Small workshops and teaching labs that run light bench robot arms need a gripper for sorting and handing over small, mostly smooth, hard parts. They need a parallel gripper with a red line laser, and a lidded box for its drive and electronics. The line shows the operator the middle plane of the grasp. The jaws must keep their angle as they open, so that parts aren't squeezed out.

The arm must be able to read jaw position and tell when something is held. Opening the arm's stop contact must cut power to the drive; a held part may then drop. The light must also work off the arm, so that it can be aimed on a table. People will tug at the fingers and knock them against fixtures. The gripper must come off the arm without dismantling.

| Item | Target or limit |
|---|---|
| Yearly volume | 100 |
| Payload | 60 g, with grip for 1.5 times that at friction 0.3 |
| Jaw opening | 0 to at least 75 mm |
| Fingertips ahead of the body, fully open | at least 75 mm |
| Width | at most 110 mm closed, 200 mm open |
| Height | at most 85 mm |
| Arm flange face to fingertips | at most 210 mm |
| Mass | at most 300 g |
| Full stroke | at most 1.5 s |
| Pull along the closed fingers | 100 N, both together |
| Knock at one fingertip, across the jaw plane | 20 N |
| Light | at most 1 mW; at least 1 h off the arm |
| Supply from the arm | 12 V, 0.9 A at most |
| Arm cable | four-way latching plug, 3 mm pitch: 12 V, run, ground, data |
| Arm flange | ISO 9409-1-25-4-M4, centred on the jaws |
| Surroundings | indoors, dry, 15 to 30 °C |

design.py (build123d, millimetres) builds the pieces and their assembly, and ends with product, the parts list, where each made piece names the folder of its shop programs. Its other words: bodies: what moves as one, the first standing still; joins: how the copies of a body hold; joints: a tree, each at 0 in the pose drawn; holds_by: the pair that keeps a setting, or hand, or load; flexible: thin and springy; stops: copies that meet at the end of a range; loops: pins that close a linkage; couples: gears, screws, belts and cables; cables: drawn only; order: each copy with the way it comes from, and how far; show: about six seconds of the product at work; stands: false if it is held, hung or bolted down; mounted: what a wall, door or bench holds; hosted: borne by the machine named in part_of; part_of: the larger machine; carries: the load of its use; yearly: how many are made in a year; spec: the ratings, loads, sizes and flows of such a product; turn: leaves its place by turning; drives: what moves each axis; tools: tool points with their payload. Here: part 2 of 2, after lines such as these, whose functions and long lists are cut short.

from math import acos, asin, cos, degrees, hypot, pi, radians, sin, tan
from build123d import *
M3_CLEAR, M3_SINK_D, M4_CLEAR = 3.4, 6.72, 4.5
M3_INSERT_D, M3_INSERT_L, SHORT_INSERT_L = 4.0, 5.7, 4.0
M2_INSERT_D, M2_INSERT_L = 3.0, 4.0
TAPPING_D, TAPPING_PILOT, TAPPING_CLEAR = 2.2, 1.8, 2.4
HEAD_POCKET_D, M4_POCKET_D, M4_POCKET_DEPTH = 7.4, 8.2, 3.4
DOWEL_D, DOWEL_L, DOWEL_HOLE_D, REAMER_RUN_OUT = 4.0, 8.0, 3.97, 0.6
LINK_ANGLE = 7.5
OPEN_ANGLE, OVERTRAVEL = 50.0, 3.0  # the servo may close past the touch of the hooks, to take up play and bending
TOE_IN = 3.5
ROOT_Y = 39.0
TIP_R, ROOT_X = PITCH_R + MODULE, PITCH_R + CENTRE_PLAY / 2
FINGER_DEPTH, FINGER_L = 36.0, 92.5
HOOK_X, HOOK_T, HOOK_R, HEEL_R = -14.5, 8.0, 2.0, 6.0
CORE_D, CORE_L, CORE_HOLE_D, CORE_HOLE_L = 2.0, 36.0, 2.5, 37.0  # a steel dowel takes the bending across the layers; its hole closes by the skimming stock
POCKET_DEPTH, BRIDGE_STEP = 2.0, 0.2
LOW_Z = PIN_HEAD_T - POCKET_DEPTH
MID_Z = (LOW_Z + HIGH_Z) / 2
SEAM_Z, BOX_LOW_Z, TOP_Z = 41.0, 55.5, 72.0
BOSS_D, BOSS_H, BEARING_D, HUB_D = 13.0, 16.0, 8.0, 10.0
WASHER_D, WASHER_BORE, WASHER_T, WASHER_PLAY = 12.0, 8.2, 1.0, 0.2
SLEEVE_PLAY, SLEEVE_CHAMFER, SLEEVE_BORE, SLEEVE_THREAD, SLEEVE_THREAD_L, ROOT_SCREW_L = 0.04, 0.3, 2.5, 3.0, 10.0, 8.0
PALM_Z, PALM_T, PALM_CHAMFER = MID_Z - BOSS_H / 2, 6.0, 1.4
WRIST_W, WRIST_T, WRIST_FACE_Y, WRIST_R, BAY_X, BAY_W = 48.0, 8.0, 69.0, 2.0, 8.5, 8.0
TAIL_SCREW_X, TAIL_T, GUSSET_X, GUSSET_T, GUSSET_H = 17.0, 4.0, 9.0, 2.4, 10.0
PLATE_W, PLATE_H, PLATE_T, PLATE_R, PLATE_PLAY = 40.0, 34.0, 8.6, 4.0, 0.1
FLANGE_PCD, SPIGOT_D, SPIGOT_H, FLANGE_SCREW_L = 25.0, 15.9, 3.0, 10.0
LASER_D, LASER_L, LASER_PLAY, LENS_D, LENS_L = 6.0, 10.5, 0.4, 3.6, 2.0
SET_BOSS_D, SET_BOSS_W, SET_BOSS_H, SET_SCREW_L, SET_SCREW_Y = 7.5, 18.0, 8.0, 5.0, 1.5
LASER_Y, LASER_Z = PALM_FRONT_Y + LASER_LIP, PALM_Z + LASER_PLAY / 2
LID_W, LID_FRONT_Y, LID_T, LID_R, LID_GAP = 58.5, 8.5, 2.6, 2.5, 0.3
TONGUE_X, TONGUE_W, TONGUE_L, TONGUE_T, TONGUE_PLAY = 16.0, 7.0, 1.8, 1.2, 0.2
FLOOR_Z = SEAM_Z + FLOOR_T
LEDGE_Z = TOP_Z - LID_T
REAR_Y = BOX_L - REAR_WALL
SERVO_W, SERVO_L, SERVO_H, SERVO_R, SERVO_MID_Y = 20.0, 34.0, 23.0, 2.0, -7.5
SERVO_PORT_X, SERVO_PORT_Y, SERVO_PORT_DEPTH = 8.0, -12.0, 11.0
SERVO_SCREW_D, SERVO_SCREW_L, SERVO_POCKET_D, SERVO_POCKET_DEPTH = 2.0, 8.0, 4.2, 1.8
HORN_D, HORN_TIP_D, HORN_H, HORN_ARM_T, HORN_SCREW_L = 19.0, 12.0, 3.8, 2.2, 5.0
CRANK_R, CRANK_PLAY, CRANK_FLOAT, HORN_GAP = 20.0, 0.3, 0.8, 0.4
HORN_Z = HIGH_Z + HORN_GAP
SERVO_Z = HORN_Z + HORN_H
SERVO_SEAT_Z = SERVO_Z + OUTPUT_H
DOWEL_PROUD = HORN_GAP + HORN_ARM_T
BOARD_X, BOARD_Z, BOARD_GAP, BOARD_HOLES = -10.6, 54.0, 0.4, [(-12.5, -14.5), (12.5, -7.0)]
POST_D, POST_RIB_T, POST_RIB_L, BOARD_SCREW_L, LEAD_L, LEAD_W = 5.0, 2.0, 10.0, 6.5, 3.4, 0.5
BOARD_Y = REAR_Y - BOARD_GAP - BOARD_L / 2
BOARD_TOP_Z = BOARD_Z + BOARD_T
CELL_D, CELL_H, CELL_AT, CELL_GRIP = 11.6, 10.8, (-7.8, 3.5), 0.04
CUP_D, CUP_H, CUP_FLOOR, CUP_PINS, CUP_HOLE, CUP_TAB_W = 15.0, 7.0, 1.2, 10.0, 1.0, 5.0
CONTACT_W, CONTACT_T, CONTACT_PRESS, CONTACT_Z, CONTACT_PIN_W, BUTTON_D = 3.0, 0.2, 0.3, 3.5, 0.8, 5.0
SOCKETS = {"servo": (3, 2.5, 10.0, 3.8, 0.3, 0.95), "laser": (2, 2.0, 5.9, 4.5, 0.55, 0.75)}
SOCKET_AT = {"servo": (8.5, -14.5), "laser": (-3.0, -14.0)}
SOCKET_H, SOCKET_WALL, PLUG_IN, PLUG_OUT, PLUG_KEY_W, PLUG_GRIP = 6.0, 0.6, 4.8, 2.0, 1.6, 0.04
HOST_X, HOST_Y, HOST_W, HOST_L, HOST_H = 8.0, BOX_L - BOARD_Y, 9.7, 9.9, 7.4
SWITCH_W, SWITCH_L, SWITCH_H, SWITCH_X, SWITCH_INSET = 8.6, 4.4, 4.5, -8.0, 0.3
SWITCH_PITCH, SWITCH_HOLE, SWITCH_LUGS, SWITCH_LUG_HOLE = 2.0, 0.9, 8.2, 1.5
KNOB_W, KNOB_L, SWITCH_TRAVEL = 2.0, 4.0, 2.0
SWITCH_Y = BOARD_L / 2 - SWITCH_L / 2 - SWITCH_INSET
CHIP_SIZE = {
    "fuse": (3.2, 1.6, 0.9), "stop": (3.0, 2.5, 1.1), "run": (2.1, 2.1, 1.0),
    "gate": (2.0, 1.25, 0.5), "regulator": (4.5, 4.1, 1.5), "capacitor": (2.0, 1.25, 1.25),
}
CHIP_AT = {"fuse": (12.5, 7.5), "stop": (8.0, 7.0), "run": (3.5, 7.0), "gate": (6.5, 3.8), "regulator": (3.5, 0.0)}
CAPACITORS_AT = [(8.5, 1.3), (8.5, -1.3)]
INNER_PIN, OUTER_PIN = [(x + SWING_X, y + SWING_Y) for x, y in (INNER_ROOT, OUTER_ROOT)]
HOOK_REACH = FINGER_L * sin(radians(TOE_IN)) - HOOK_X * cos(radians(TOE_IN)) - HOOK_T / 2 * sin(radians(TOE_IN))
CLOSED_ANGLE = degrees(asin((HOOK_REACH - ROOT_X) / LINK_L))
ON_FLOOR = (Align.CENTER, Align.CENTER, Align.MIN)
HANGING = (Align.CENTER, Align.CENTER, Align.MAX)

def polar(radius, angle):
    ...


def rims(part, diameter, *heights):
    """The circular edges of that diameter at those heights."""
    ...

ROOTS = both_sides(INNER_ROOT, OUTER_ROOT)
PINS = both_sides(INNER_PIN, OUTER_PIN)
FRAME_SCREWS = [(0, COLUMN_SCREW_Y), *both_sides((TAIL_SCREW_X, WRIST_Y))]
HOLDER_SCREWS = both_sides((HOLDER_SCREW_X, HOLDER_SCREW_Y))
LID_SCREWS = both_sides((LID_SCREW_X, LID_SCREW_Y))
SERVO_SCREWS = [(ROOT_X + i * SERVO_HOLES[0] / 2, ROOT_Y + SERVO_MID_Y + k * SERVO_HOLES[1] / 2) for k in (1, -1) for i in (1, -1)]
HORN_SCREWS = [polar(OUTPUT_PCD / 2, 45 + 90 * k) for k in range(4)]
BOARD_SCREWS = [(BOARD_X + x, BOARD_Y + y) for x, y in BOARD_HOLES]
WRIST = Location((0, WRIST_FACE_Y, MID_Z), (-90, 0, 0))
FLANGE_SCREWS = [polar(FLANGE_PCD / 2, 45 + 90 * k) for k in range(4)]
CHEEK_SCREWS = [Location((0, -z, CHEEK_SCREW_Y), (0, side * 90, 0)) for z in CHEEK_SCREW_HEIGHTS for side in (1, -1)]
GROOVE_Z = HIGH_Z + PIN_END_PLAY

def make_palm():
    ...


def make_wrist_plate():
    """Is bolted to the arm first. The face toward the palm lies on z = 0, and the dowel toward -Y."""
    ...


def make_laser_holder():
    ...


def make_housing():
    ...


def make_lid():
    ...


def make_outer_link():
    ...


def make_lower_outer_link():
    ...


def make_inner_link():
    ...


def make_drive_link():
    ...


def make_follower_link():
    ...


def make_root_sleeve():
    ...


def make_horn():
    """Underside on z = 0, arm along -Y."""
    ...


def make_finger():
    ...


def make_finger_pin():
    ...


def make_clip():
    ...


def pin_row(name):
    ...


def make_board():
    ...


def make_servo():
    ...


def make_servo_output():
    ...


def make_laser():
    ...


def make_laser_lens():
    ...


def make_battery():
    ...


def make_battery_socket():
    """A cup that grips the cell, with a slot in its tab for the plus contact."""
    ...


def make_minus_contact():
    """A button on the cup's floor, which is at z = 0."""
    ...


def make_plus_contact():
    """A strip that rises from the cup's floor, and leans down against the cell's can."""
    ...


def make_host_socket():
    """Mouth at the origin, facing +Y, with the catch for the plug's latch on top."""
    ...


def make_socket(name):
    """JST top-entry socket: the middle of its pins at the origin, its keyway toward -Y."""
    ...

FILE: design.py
def make_plug(name):
    """JST plug with its key rib: the middle of the socket's mouth at the origin."""
    _, _, width, depth, _, _ = SOCKETS[name]
    with BuildPart() as plug:
        Box(width - 2 * SOCKET_WALL + PLUG_GRIP, depth - 2 * SOCKET_WALL + PLUG_GRIP, PLUG_IN, align=HANGING)
        Box(PLUG_KEY_W, depth / 2, PLUG_IN, align=(Align.CENTER, Align.MAX, Align.MAX))
        Box(width, depth, PLUG_OUT, align=ON_FLOOR)
    return plug.part


def make_chip(name):
    with BuildPart() as chip:
        Box(*CHIP_SIZE[name], align=ON_FLOOR)
    return chip.part


def make_switch():
    with BuildPart() as switch:
        Box(SWITCH_W, SWITCH_L, SWITCH_H, align=ON_FLOOR)
        with Locations((0, 0, SWITCH_H / 2)):
            Box(2 * KNOB_W + SWITCH_TRAVEL, SWITCH_L / 2 + 0.1, KNOB_W + 0.1, mode=Mode.SUBTRACT)
            Box(KNOB_W + SWITCH_TRAVEL, SWITCH_L, KNOB_W + 0.1, align=(Align.CENTER, Align.MIN, Align.CENTER), mode=Mode.SUBTRACT)
        with GridLocations(SWITCH_PITCH, 0, 3, 1):
            Box(LEAD_W, 0.3, LEAD_L, align=HANGING)
        with GridLocations(SWITCH_LUGS, 0, 2, 1):
            Box(0.4, 1.2, LEAD_L, align=HANGING)
    return switch.part


def make_switch_slider():
    with BuildPart() as slider:
        Box(2 * KNOB_W, SWITCH_L / 2, KNOB_W)
        Box(KNOB_W, SWITCH_L / 2 + KNOB_L, KNOB_W, align=(Align.CENTER, Align.MIN, Align.CENTER))
    return slider.part


# ======== Standard parts


def make_button_screw(length, d=3.0, head_d=5.7, key=2.0, flange=None):
    """ISO 7380, or ISO 7380-2 with a flange (diameter, thickness)."""
    head_h, crown_r, tip = 0.55 * d, 0.38 * d, 0.12 * d
    with BuildPart() as screw:
        with BuildSketch(Plane.XZ):
            with BuildLine():
                rim = (head_d / 2, d / 12)
                Polyline((crown_r, head_h), (0, head_h), (0, -length), (d / 2 - tip, -length), (d / 2, tip - length), (d / 2, 0), (head_d / 2, 0), rim)
                RadiusArc(rim, (crown_r, head_h), -1.1 * d)
            make_face()
        revolve(axis=Axis.Z)
        if flange:
            Cylinder(flange[0] / 2, flange[1], align=ON_FLOOR)
        with BuildSketch(Plane.XY.offset(head_h)):
            RegularPolygon(key / 2, 6, major_radius=False)
        extrude(amount=-head_h / 1.5, mode=Mode.SUBTRACT)
    return screw.part


def make_countersunk_screw(length):
    """ISO 10642 M3."""
    with BuildPart() as screw:
        with BuildSketch(Plane.XZ):
            Polygon((0, 0), (0, -length), (1.2, -length), (1.5, 0.3 - length), (1.5, 1.5 - M3_SINK_D / 2), (M3_SINK_D / 2, 0), align=None)
        revolve(axis=Axis.Z)
        with BuildSketch():
            RegularPolygon(1.0, 6, major_radius=False)
        extrude(amount=-1.3, mode=Mode.SUBTRACT)
    return screw.part


def make_tapping_screw(d, length):
    head_r, head_h = 0.95 * d, 0.83 * d
    with BuildPart() as screw:
        with BuildSketch(Plane.XZ):
            Polygon((0, -length), (0.2, -length), (d / 2, 0.8 * d - length), (d / 2, 0), (head_r, 0), (head_r, 0.48 * d), (0.65 * d, head_h), (0, head_h), align=None)
        revolve(axis=Axis.Z)
        with BuildSketch(Plane.XY.offset(head_h)):
            Rectangle(d, 0.5)
            Rectangle(0.5, d)
        extrude(amount=-1.0, mode=Mode.SUBTRACT)
    return screw.part


def make_set_screw():
    """ISO 4026 M2."""
    with BuildPart() as screw:
        Cylinder(1.0, SET_SCREW_L, align=HANGING)
        chamfer(rims(screw, 2.0, -SET_SCREW_L), 0.24)
        with BuildSketch():
            RegularPolygon(0.45, 6, major_radius=False)
        extrude(amount=-1.2, mode=Mode.SUBTRACT)
    return screw.part


def make_dowel(d, length):
    """ISO 2338 and ISO 8734."""
    with BuildPart() as dowel:
        Cylinder(d / 2, length, align=ON_FLOOR)
        chamfer(dowel.edges().filter_by(GeomType.CIRCLE), d / 10)
    return dowel.part


def make_ring(outside, bore, height, align):
    """A washer or a heat-set insert."""
    with BuildPart() as ring:
        Cylinder(outside / 2, height, align=align)
        Hole(bore / 2)
    return ring.part


def lower(root):
    return Location((*root, LOW_Z), (0, 0, LINK_ANGLE if root[0] > 0 else -LINK_ANGLE))


def upper(root):
    return lower(root) * Location((0, 0, FINGER_DEPTH), (0, 180, 0))


def from_below(x, y, z):
    return Location((x, y, z), (180, 0, 0))


def plug_place(name):
    x, y = SOCKET_AT[name]
    return ON_BOARD * Location((x, y - SOCKETS[name][4], SOCKET_H))


DRIVE_ROOT, FOLLOWER_ROOT = ROOTS[:2]
ON_BOARD = Location((BOARD_X, BOARD_Y, BOARD_TOP_Z))
ON_CUP = ON_BOARD * Location((*CELL_AT, CUP_FLOOR))
ON_HORN = Location((*DRIVE_ROOT, HORN_Z), (0, 0, LINK_ANGLE))
SERVO_PORT = Location((ROOT_X - SERVO_PORT_X, ROOT_Y + SERVO_PORT_Y, SERVO_SEAT_Z + SERVO_H - SERVO_PORT_DEPTH + PLUG_IN), (0, 0, -90))
CLIP_TURNS = (50, 210, 10, 180)

if __name__ == "__main__":
    finger, inner_link = make_finger(), make_inner_link()
    outer_link, lower_outer_link = make_outer_link(), make_lower_outer_link()
    sleeve, pin, clip = make_root_sleeve(), make_finger_pin(), make_clip()
    core, dowel = make_dowel(CORE_D, CORE_L), make_dowel(DOWEL_D, DOWEL_L)
    washer = make_ring(WASHER_D, WASHER_BORE, WASHER_T, ON_FLOOR)
    insert, short_insert = (make_ring(M3_INSERT_D, 3.0, length, HANGING) for length in (M3_INSERT_L, SHORT_INSERT_L))
    short_screw, long_screw, cheek_screw = make_button_screw(8), make_button_screw(10), make_countersunk_screw(8)
    root_screw, flange_screw = make_button_screw(ROOT_SCREW_L, flange=(6.9, 0.6)), make_button_screw(FLANGE_SCREW_L, 4.0, 7.6, 2.5)
    servo_screw, horn_screw = make_tapping_screw(SERVO_SCREW_D, SERVO_SCREW_L), make_tapping_screw(SERVO_SCREW_D, HORN_SCREW_L)
    board_screw, servo_plug = make_tapping_screw(TAPPING_D, BOARD_SCREW_L), make_plug("servo")
    capacitor = make_chip("capacitor")
    assembly = Compound(children=[
        Location() * make_palm(),  # Palm-1
        Location() * make_housing(),  # Housing-1
        Location() * make_lid(),  # Lid-1
        Location() * make_laser_holder(),  # Laser holder-1
        WRIST * make_wrist_plate(),  # Wrist plate-1
        upper(DRIVE_ROOT) * make_drive_link(),  # Drive link-1
        upper(FOLLOWER_ROOT) * make_follower_link(),  # Follower link-1
        *[lower(root) * inner_link for root in ROOTS[:2]],  # Inner link
        *[upper(root) * outer_link for root in ROOTS[2:]],  # Outer link
        *[lower(root) * lower_outer_link for root in ROOTS[2:]],  # Lower outer link
        Location((*PINS[0], MID_Z), (0, 0, -TOE_IN)) * finger,  # Finger-1
        Location((*PINS[1], MID_Z), (0, 0, TOE_IN)) * Rotation(0, 180, 0) * finger,  # Finger-2
        *[Location((x, y, 0)) * pin for x, y in PINS],  # Finger pin
        *[Location((x, y, CORE_HOLE_L - CORE_L)) * core for x, y in PINS],  # Pin core
        *[Location((x, y, GROOVE_Z), (0, 0, turn)) * clip for (x, y), turn in zip(PINS, CLIP_TURNS)],  # Clip
        *[lower(root) * Location((0, 0, POCKET_DEPTH)) * sleeve for root in ROOTS],  # Root sleeve
        *[Location((x, y, z)) * washer for z in (PALM_Z - WASHER_T, PALM_Z + BOSS_H) for x, y in ROOTS],  # Thrust washer
        *[link(root) * from_below(0, 0, POCKET_DEPTH) * root_screw for link in (lower, upper) for root in ROOTS],  # Root screw
        Location((*DRIVE_ROOT, SERVO_Z)) * make_servo(),  # Servo-1
        ON_HORN * Location((0, 0, HORN_H)) * make_servo_output(),  # Servo output-1
        ON_HORN * make_horn(),  # Horn-1
        *[ON_HORN * from_below(x, y, SERVO_POCKET_DEPTH) * horn_screw for x, y in HORN_SCREWS],  # Horn screw
        *[from_below(x, y, SEAM_Z + SERVO_POCKET_DEPTH) * servo_screw for x, y in SERVO_SCREWS],  # Servo screw
        upper(DRIVE_ROOT) * Location((0, -CRANK_R, -DOWEL_PROUD)) * dowel,  # Dowel-1
        WRIST * Location((0, -FLANGE_PCD / 2, PLATE_T + SPIGOT_H - DOWEL_L)) * dowel,  # Dowel-2
        *[WRIST * from_below(x, y, M4_POCKET_DEPTH) * flange_screw for x, y in FLANGE_SCREWS],  # Flange screw
        *[WRIST * place * Location((0, 0, WRIST_W / 2)) * cheek_screw for place in CHEEK_SCREWS],  # Cheek screw
        Location((0, LASER_Y, LASER_Z), (-90, 0, 0)) * make_laser(),  # Laser-1
        Location((0, LASER_Y, LASER_Z), (-90, 0, 0)) * make_laser_lens(),  # Laser lens-1
        from_below(0, SET_SCREW_Y, PALM_Z - SET_BOSS_H) * make_ring(M2_INSERT_D, 2.0, M2_INSERT_L, HANGING),  # Set screw insert-1
        from_below(0, SET_SCREW_Y, LASER_Z - LASER_D / 2 - SET_SCREW_L) * make_set_screw(),  # Set screw-1
        *[Location((x, y, PALM_Z)) * short_insert for x, y in HOLDER_SCREWS],  # Short insert
        *[WRIST * place * Location((0, 0, PLATE_W / 2)) * short_insert for place in CHEEK_SCREWS],  # Short insert
        *[Location((x, y, SEAM_Z)) * insert for x, y in FRAME_SCREWS],  # Insert
        *[Location((x, y, LEDGE_Z)) * insert for x, y in LID_SCREWS],  # Insert
        *[Location((x, y, TOP_Z)) * short_screw for x, y in LID_SCREWS],  # Short screw
        Location((*FRAME_SCREWS[0], FLOOR_Z)) * short_screw,  # Short screw-3
        *[Location((x, y, PALM_Z + PALM_T)) * long_screw for x, y in HOLDER_SCREWS],  # Long screw
        *[Location((x, y, SEAM_Z + TAIL_T)) * long_screw for x, y in FRAME_SCREWS[1:]],  # Long screw
        Location((BOARD_X, BOARD_Y, BOARD_Z)) * make_board(),  # Board-1
        *[Location((x, y, BOARD_TOP_Z)) * board_screw for x, y in BOARD_SCREWS],  # Board screw
        ON_BOARD * Location((HOST_X, HOST_Y)) * make_host_socket(),  # Host socket-1
        ON_BOARD * Location(CELL_AT) * make_battery_socket(),  # Battery socket-1
        ON_CUP * make_minus_contact(),  # Minus contact-1
        ON_CUP * Location((0, -CUP_PINS)) * make_plus_contact(),  # Plus contact-1
        ON_CUP * Location((0, 0, CONTACT_T)) * make_battery(),  # Battery-1
        ON_BOARD * Location(SOCKET_AT["servo"]) * make_socket("servo"),  # Servo socket-1
        ON_BOARD * Location(SOCKET_AT["laser"]) * make_socket("laser"),  # Laser socket-1
        *[place * servo_plug for place in (plug_place("servo"), SERVO_PORT)],  # Servo plug
        plug_place("laser") * make_plug("laser"),  # Laser plug-1
        ON_BOARD * Location((SWITCH_X, SWITCH_Y)) * make_switch(),  # Switch-1
        ON_BOARD * Location((SWITCH_X - SWITCH_TRAVEL / 2, SWITCH_Y, SWITCH_H / 2)) * make_switch_slider(),  # Switch slider-1
        ON_BOARD * Location(CHIP_AT["fuse"]) * make_chip("fuse"),  # Fuse-1
        ON_BOARD * Location(CHIP_AT["stop"]) * make_chip("stop"),  # Stop transistor-1
        ON_BOARD * Location(CHIP_AT["run"]) * make_chip("run"),  # Run transistor-1
        ON_BOARD * Location(CHIP_AT["gate"]) * make_chip("gate"),  # Gate resistor-1
        ON_BOARD * Location(CHIP_AT["regulator"]) * make_chip("regulator"),  # Regulator-1
        *[ON_BOARD * Location(place) * capacitor for place in CAPACITORS_AT],  # Capacitor
    ])


# ======== Product

UP, DOWN, FORE, AFT, RIGHT, LEFT = [0, 0, 1], [0, 0, -1], [0, -1, 0], [0, 1, 0], [1, 0, 0], [-1, 0, 0]
BLACK, BLUE = "#26272a plastic", "#1236c4 plastic"
SERVO = "Dynamixel XC330-T288-T metal-geared servo 12 V 0.88 A, 1.0 N m, with encoder, current limit and thermal cut-out"
LASER = "line laser diode module 650 nm 1 mW 3 V 20 mA, 6 x 10.5"
CELL_HOLDER = "through-hole holder for one 1/3N cell"
SWITCH = "slide switch C&K OS102011MA1Q 12 V 0.1 A"
CLOSE, OPEN = CLOSED_ANGLE - LINK_ANGLE, OPEN_ANGLE - LINK_ANGLE
STALL_TORQUE, HOLD_SHARE, PAYLOAD_KG, HAND_PULL, KNOCK = 1.0, 0.25, 0.06, 100, 20
WIRE_BEND = 3.7
CHIPS = ["Fuse-1", "Stop transistor-1", "Run transistor-1", "Gate resistor-1", "Regulator-1", "Capacitor-1", "Capacitor-2"]
HOOK = [INNER_PIN[0] - HOOK_REACH, INNER_PIN[1] - FINGER_L + HOOK_T / 2, MID_Z]
LINK_PAIRS = [
    ("Drive link-1", "Inner link-1"), ("Follower link-1", "Inner link-2"), ("Outer link-1", "Lower outer link-1"), ("Outer link-2", "Lower outer link-2"),
]


def copies(name, *numbers):
    return [f"{name}-{n}" for n in numbers]


def printed(name, finish):
    return {name: {"folder": name.lower().replace(" ", "_"), "material": "PETG", "finish": finish}}


def connector(name, part, grams, colour="white"):
    return {name: {"bought": part, "material": "PA6", "finish": f"{colour} plastic", "grams": grams}}


def chip(name, part, grams, colour="black"):
    return {name: {"bought": part, "material": "FR4", "finish": f"{colour} plastic", "grams": grams}}


def hinge(name, on, moves, place, turn):
    return {"name": name, "type": "hinge", "on": on, "moves": moves, "at": [*place, MID_Z], "axis": [0, 0, turn], "range": [CLOSE - OVERTRAVEL, OPEN]}


def link_body(n):
    return [*LINK_PAIRS[n - 1], f"Root sleeve-{n}", *copies("Root screw", n, n + 4), f"Finger pin-{n}", f"Pin core-{n}", f"Clip-{n}"]


def from_underneath(group, first, *others):
    """A pin takes its core, or a lower link its sleeve, screw and washer, and then goes up into its hole."""
    return [
        {"group": group, "steps": [{"put": [first]}, *[{"put": [other], "from": way, "travel": 40} for other, way in others]]},
        {"put": [f"@{group}"], "from": DOWN, "travel": 45},
    ]


def wire(d, colour, *points):
    return {"d": d, "finish": f"{colour} plastic", "through": [["frame", list(place), list(way)] for place, way in points]}


def terminal(plug, name, way):
    """Where a wire enters the top of a plug."""
    return (plug * Location((pin_row(name)[way - 1], 0, PLUG_OUT))).position


def arch(start, end):
    """Up from start, across, and down into end."""
    across, top = Vector(end.X - start.X, end.Y - start.Y).normalized(), max(start.Z, end.Z) + WIRE_BEND
    crown = [Vector(p.X, p.Y, top) + across * side * WIRE_BEND for p, side in ((start, 1), (end, -1))]
    return [(start, UP), *[(p, across) for p in crown], (end, DOWN)]


def servo_wire(way, colour):
    return wire(1.2, colour, *arch(terminal(SERVO_PORT, "servo", way), terminal(plug_place("servo"), "servo", way)))


def laser_wire(way, colour):
    end, x, back_y = terminal(plug_place("laser"), "laser", way), pin_row("laser")[way - 1], LASER_Y + LASER_L
    rise = [((x, back_y + WIRE_BEND, z), UP) for z in (LASER_Z + WIRE_BEND, FLOOR_Z)]
    return wire(0.8, colour, ((x, back_y, LASER_Z), AFT), *rise, *arch(Vector(end.X + 2 * WIRE_BEND, back_y + WIRE_BEND, end.Z), end))


product = {
    "name": "Printed parallel gripper with laser and sensor module",
    "yearly": 100,
    "pieces": {
        **printed("Palm", BLACK), **printed("Housing", BLACK), **printed("Lid", BLACK), **printed("Laser holder", BLACK),
        **printed("Wrist plate", BLACK), **printed("Horn", BLACK),
        **printed("Drive link", BLUE), **printed("Follower link", BLUE), **printed("Inner link", BLUE), **printed("Outer link", BLUE),
        **printed("Lower outer link", BLUE), **printed("Finger", BLUE), **printed("Finger pin", BLUE), **printed("Clip", BLUE),
        "Root sleeve": {"folder": "root_sleeve", "material": "aluminium 6061-T6", "finish": "aluminium"},
        "Board": {"folder": "board", "material": "FR4", "finish": "green plastic"},
        "Servo": {"bought": SERVO, "material": "PA6-GF30", "finish": "black plastic", "grams": 21},
        "Servo output": {"bought": SERVO, "material": "PA6-GF30", "finish": "black plastic", "grams": 2},
        "Laser": {"bought": LASER, "material": "brass C360", "finish": "brass", "grams": 1.4},
        "Laser lens": {"bought": LASER, "material": "acrylic", "finish": "#ff1e3c plastic", "grams": 0.1},
        "Battery": {"bought": "CR1/3N primary cell 3 V 170 mAh", "material": "stainless steel 304", "finish": "steel", "grams": 3},
        **connector("Battery socket", CELL_HOLDER, 0.8, "black"),
        "Minus contact": {"bought": CELL_HOLDER, "material": "phosphor bronze", "finish": "steel", "grams": 0.04},
        "Plus contact": {"bought": CELL_HOLDER, "material": "phosphor bronze", "finish": "steel", "grams": 0.07, "flexible": True},
        **connector("Host socket", "Molex Micro-Fit 43045-0400 latching socket, 3 mm pitch, 5 A", 0.9, "black"),
        **connector("Servo socket", "JST B3B-EH-A socket, 2.5 mm pitch, 3 A", 0.3), **connector("Servo plug", "JST EHR-3 plug, 2.5 mm pitch, 3 A", 0.2),
        **connector("Laser socket", "JST B2B-PH-K socket, 2 mm pitch, 2 A", 0.2), **connector("Laser plug", "JST PHR-2 plug, 2 mm pitch, 2 A", 0.2),
        "Switch": {"bought": SWITCH, "material": "steel DC01", "finish": "zinc steel", "grams": 0.4},
        "Switch slider": {"bought": SWITCH, "material": "PA6", "finish": "black plastic", "grams": 0.1},
        **chip("Fuse", "chip fuse 1206, 1.5 A slow-blow, 63 V", 0.01, "white"),
        **chip("Stop transistor", "P-channel MOSFET Infineon IRLML5203, 30 V 3 A, SOT-23", 0.01),
        **chip("Run transistor", "NPN transistor with bias resistors Nexperia PDTC114EU, 50 V 0.1 A, SOT-323", 0.01),
        **chip("Gate resistor", "chip resistor 0805, 10 kohm", 0.01),
        **chip("Regulator", "3 V regulator Holtek HT7530-1, 0.1 A, SOT-89", 0.05),
        **chip("Capacitor", "ceramic capacitor 0805, 10 uF 25 V", 0.01, "white"),
        "Pin core": {"bought": "hardened dowel pin ISO 8734 2 x 36", "material": "bearing steel 100Cr6", "finish": "steel", "grams": 0.9},
        "Dowel": {"bought": "ISO2338 4x8"},
        "Thrust washer": {"bought": "nylon washer 8.2 x 12 x 1", "material": "PA6", "finish": "white plastic", "grams": 0.07},
        "Root screw": {
            "bought": "flanged button-head screw M3 x 8, ISO 7380-2, with locking patch", "material": "bolt steel 23MnB4", "finish": "blackened steel", "grams": 0.7,
            "threads": [{"male": True, "d": SLEEVE_THREAD, "pitch": 0.5, "from": [0, 0, 0], "to": [0, 0, -ROOT_SCREW_L]}],
        },
        "Flange screw": {"bought": "ISO7380 M4x10", "hosted": True},
        "Cheek screw": {"bought": "ISO10642 M3x8"},
        "Horn screw": {"bought": "TAPPING 2x5"},
        "Short screw": {"bought": "ISO7380 M3x8", "finish": "stainless steel"},
        "Long screw": {"bought": "ISO7380 M3x10"},
        "Servo screw": {"bought": "TAPPING 2x8"},
        "Board screw": {"bought": "TAPPING 2.2x6.5"},
        "Set screw": {"bought": "ISO4026 M2x5"},
        "Insert": {"bought": "INSERT M3x5.7"},
        "Short insert": {"bought": "INSERT M3x4"},
        "Set screw insert": {"bought": "INSERT M2x4"},
    },
    "bodies": {
        "frame": ["Palm-1"],
        "drive link": [*link_body(1), "Dowel-1", "Horn-1", "Servo output-1", *copies("Horn screw", 1, 2, 3, 4)],
        "follower link": link_body(2),
        "right outer link": link_body(3),
        "left outer link": link_body(4),
        "right finger": ["Finger-1"],
        "left finger": ["Finger-2"],
        "slider": ["Switch slider-1"],
    },
    "joins": [
        # The inserts are knurled and melted in
        *[[c, "Palm-1", "press"] for c in copies("Insert", 1, 2, 3)],
        *[[c, "Housing-1", "press"] for c in copies("Insert", 4, 5)],
        *[[c, "Laser holder-1", "press"] for c in [*copies("Short insert", 1, 2), "Set screw insert-1"]],
        *[[c, "Wrist plate-1", "press"] for c in copies("Short insert", 3, 4, 5, 6)],
        *[[f"{name}-{n}", link, "press"] for name in ("Root sleeve", "Finger pin") for n, pair in enumerate(LINK_PAIRS, 1) for link in pair],
        ["Dowel-1", "Drive link-1", "press"],
        ["Dowel-2", "Wrist plate-1", "press"],
        *[[f"Pin core-{n}", f"Finger pin-{n}", "glue"] for n in range(1, 5)],
        *[[f"Clip-{n}", f"Finger pin-{n}", "snap"] for n in range(1, 5)],
        *[[f"{name} socket-1", "Board-1", "solder"] for name in ("Host", "Servo", "Laser")],
        *[[part, "Board-1", "solder"] for part in ("Switch-1", "Minus contact-1", "Plus contact-1", *CHIPS)],
        # The plugs and the cell hold by their contacts and friction locks
        *[[f"{name} plug-1", f"{name} socket-1", "press"] for name in ("Servo", "Laser")],
        ["Servo plug-2", "Servo-1", "press"],
        ["Battery-1", "Battery socket-1", "press"],
    ],
    "joints": [
        hinge("grip", "frame", "drive link", DRIVE_ROOT, 1),
        hinge("follower", "frame", "follower link", FOLLOWER_ROOT, -1),
        hinge("right outer root", "frame", "right outer link", ROOTS[2], 1),
        hinge("left outer root", "frame", "left outer link", ROOTS[3], -1),
        hinge("right knuckle", "drive link", "right finger", PINS[0], -1),
        hinge("left knuckle", "follower link", "left finger", PINS[1], 1),
        {
            "name": "power", "type": "slide", "on": "frame", "moves": "slider", "axis": RIGHT, "range": [0, SWITCH_TRAVEL],
            "at": [BOARD_X + SWITCH_X, BOARD_Y + SWITCH_Y, BOARD_TOP_Z + SWITCH_H / 2], "holds_by": ["Switch slider-1", "Switch-1"],
        },
    ],
    "stops": [{"joint": "grip", "at": CLOSE, "between": ["Finger-1", "Finger-2"]}],
    "loops": [
        {"between": ["right finger", "right outer link"], "at": [*PINS[2], MID_Z], "axis": UP},
        {"between": ["left finger", "left outer link"], "at": [*PINS[3], MID_Z], "axis": UP},
    ],
    "couples": [{"follows": "follower", "drive": "grip", "ratio": 1, "between": ["Follower link-1", "Drive link-1"]}],
    # Pivots, sectors and the horn's slot run in silicone grease. The servo holds at a quarter of stall, by its own current limit:
    # 0.22 A in 13.6 ohm make 0.7 W, and its case runs 20 K warm. A jaw then presses with 1.95 N after friction, so that hard
    # PETG (friction 0.3) holds twice the payload; at stall it presses with 7.8 N.
    "drives": [{"joint": "grip", "by": ["Servo-1", "Servo output-1"], "rated": HOLD_SHARE * STALL_TORQUE, "peak": STALL_TORQUE, "speed": 50, "brake": False}],
    "tools": [{"on": "Finger-1", "at": HOOK, "payload_kg": PAYLOAD_KG}],
    # Host socket J1: 12 V, run, ground, data. The arm's cable is tied to the gussets behind it.
    # Rails: 12 V, 0.9 A at most from the arm, through fuse F1 and transistor Q1, for the servo and U1;
    #        3 V, 20 mA from the regulator U1, for the laser;
    #        3 V, 20 mA from the cell, for the laser alone, for about 6 hours. Nothing charges it.
    # Stop: Q1 conducts only while the arm's closed stop contact feeds 12 V to "run". An open contact, a broken wire or a pulled
    #        plug cuts both rails. The servo wakes with its torque off, and waits for a command; without power it doesn't grip.
    # Board: F1 leads from J1's 12 V to the source of Q1, and Q1's drain feeds J3 and U1. R1, 10 kohm, ties Q1's gate to its source.
    #        Q2 has its base on "run", its emitter on ground and its collector on Q1's gate. C1 and C2 lie from U1's input and
    #        output to ground. U1's output and the cell's plus go to the switch's outer pins, and its middle pin to J4.
    #        Ground and data go straight from J1 to J3; ground also goes to U1, J4 and the cell's minus.
    # Servo: 12 V, 0.88 A at stall, three wires to J3. Driver, encoder, current and temperature sensing, travel limits and the
    #        cut-out at 70 C are inside its case; the arm commands and reads it on the data wire. There is no brake and no fan.
    #        Set at assembly: current-based position mode, and a current limit of 0.8 A in its permanent memory.
    # Laser: 3 V, 20 mA, two wires up the column to J4. The slide switch takes it from U1, or from the cell to aim it off the arm.
    "cables": [
        servo_wire(1, "black"), servo_wire(2, "red"), servo_wire(3, "yellow"),
        laser_wire(1, "red"), laser_wire(2, "black"),
    ],
    "order": [
        {"put": ["Palm-1"]},
        {"put": copies("Insert", 1, 2, 3), "from": UP, "travel": 10},
        {"put": ["Laser-1", "Laser lens-1"], "from": DOWN, "travel": 10},
        {"group": "holder", "steps": [
            {"put": ["Laser holder-1"]},
            {"put": copies("Short insert", 1, 2), "from": UP, "travel": 8},
            {"put": ["Set screw insert-1"], "from": DOWN, "travel": 8},
        ]},
        {"put": ["@holder"], "from": DOWN, "travel": 10},
        {"put": copies("Long screw", 1, 2), "from": UP, "travel": 35},
        {"put": ["Set screw-1"], "from": DOWN, "travel": 10},
        *[
            step for n, (_, link) in enumerate(LINK_PAIRS, 1)
            for step in from_underneath(f"root {n}", link, (f"Root sleeve-{n}", UP), (f"Root screw-{n}", DOWN), (f"Thrust washer-{n}", UP))
        ],
        {"put": copies("Thrust washer", 5, 6, 7, 8), "from": UP, "travel": 18},
        {"group": "crank", "steps": [{"put": ["Drive link-1"]}, {"put": ["Dowel-1"], "from": UP, "travel": 8}]},
        {"put": ["@crank"], "from": UP, "travel": 18},
        {"put": ["Follower link-1", *copies("Outer link", 1, 2)], "from": UP, "travel": 18},
        {"put": copies("Root screw", 5, 6, 7, 8), "from": UP, "travel": 18},
        {"put": copies("Finger", 1, 2), "from": FORE, "travel": 40},
        *[step for n in range(1, 5) for step in from_underneath(f"pin {n}", f"Finger pin-{n}", (f"Pin core-{n}", DOWN))],
        *[{"put": [f"Clip-{n + 1}"], "from": [*polar(-1, turn), 0], "travel": 8} for n, turn in enumerate(CLIP_TURNS)],
        {"group": "box", "steps": [
            {"put": ["Housing-1"]},
            {"put": copies("Insert", 4, 5), "from": UP, "travel": 10},
            {"put": ["Servo-1", "Servo output-1"], "from": UP, "travel": 40},
            {"put": copies("Servo screw", 1, 2, 3, 4), "from": DOWN, "travel": 12},
            {"put": ["Horn-1"], "from": DOWN, "travel": 8},
            {"put": copies("Horn screw", 1, 2, 3, 4), "from": DOWN, "travel": 10},
            {"put": ["Servo plug-2"], "from": UP, "travel": 18},
        ]},
        {"put": ["@box"], "from": UP, "travel": 10},
        {"put": ["Short screw-3", *copies("Long screw", 3, 4)], "from": UP, "travel": 40},
        {"group": "controller", "steps": [
            {"put": ["Board-1"]},
            {"put": CHIPS, "from": UP, "travel": 8},
            {"put": ["Host socket-1", "Servo socket-1", "Laser socket-1"], "from": UP, "travel": 8},
            {"put": ["Battery socket-1", "Minus contact-1", "Plus contact-1"], "from": UP, "travel": 8},
            {"put": ["Switch-1", "Switch slider-1"], "from": UP, "travel": 8},
        ]},
        {"put": ["@controller"], "path": [[0, -4.6, 0], [0, 0, 22]]},
        {"put": copies("Board screw", 1, 2), "from": UP, "travel": 24},
        {"put": ["Battery-1", "Servo plug-1", "Laser plug-1"], "from": UP, "travel": 18},
        {"put": ["Lid-1"], "turn": {"at": [0, REAR_Y - LID_GAP + TONGUE_L, LEDGE_Z], "axis": [-1, 0, 0], "angle": 5}, "path": [[0, -2, 0.2], [0, 0, 10]]},
        {"put": copies("Short screw", 1, 2), "from": UP, "travel": 12},
        {"group": "wrist", "steps": [
            {"put": ["Wrist plate-1"]},
            {"put": copies("Short insert", 3, 5), "from": RIGHT, "travel": 8},
            {"put": copies("Short insert", 4, 6), "from": LEFT, "travel": 8},
            {"put": ["Dowel-2"], "from": AFT, "travel": 8},
            {"put": copies("Flange screw", 1, 2, 3, 4), "from": FORE, "travel": 16},
        ]},
        {"put": ["@wrist"], "from": AFT, "travel": 12},
        {"put": copies("Cheek screw", 1, 3), "from": RIGHT, "travel": 12},
        {"put": copies("Cheek screw", 2, 4), "from": LEFT, "travel": 12},
    ],
    "show": [
        {"light": True, "seconds": 0.5},
        {"move": {"grip": OPEN}, "seconds": 1.3},
        {"move": {"grip": 14}, "seconds": 1.1},
        {"move": {"grip": OPEN}, "seconds": 0.9},
        {"move": {"grip": CLOSE}, "seconds": 1.5},
        {"move": {"grip": 0}, "seconds": 0.7},
    ],
    "carries": [{"on": copies("Finger", 1, 2), "newtons": round(9.81 * PAYLOAD_KG, 1)}],
    "stands": False,
    "mounted": ["Wrist plate-1"],
    "part_of": "robot arm",
    "spec": {
        "grams": 220,
        "volts": 12,
        "loads": [
            {"joint": "grip", "newton_metres": STALL_TORQUE},
            {"on": "Finger-1", "newtons": HAND_PULL / 2, "way": FORE, "at": HOOK},
            {"on": "Finger-1", "newtons": KNOCK, "way": DOWN, "at": HOOK},
        ],
        "mates": [["Wrist plate-1", "PCD 25"]],
    },
}
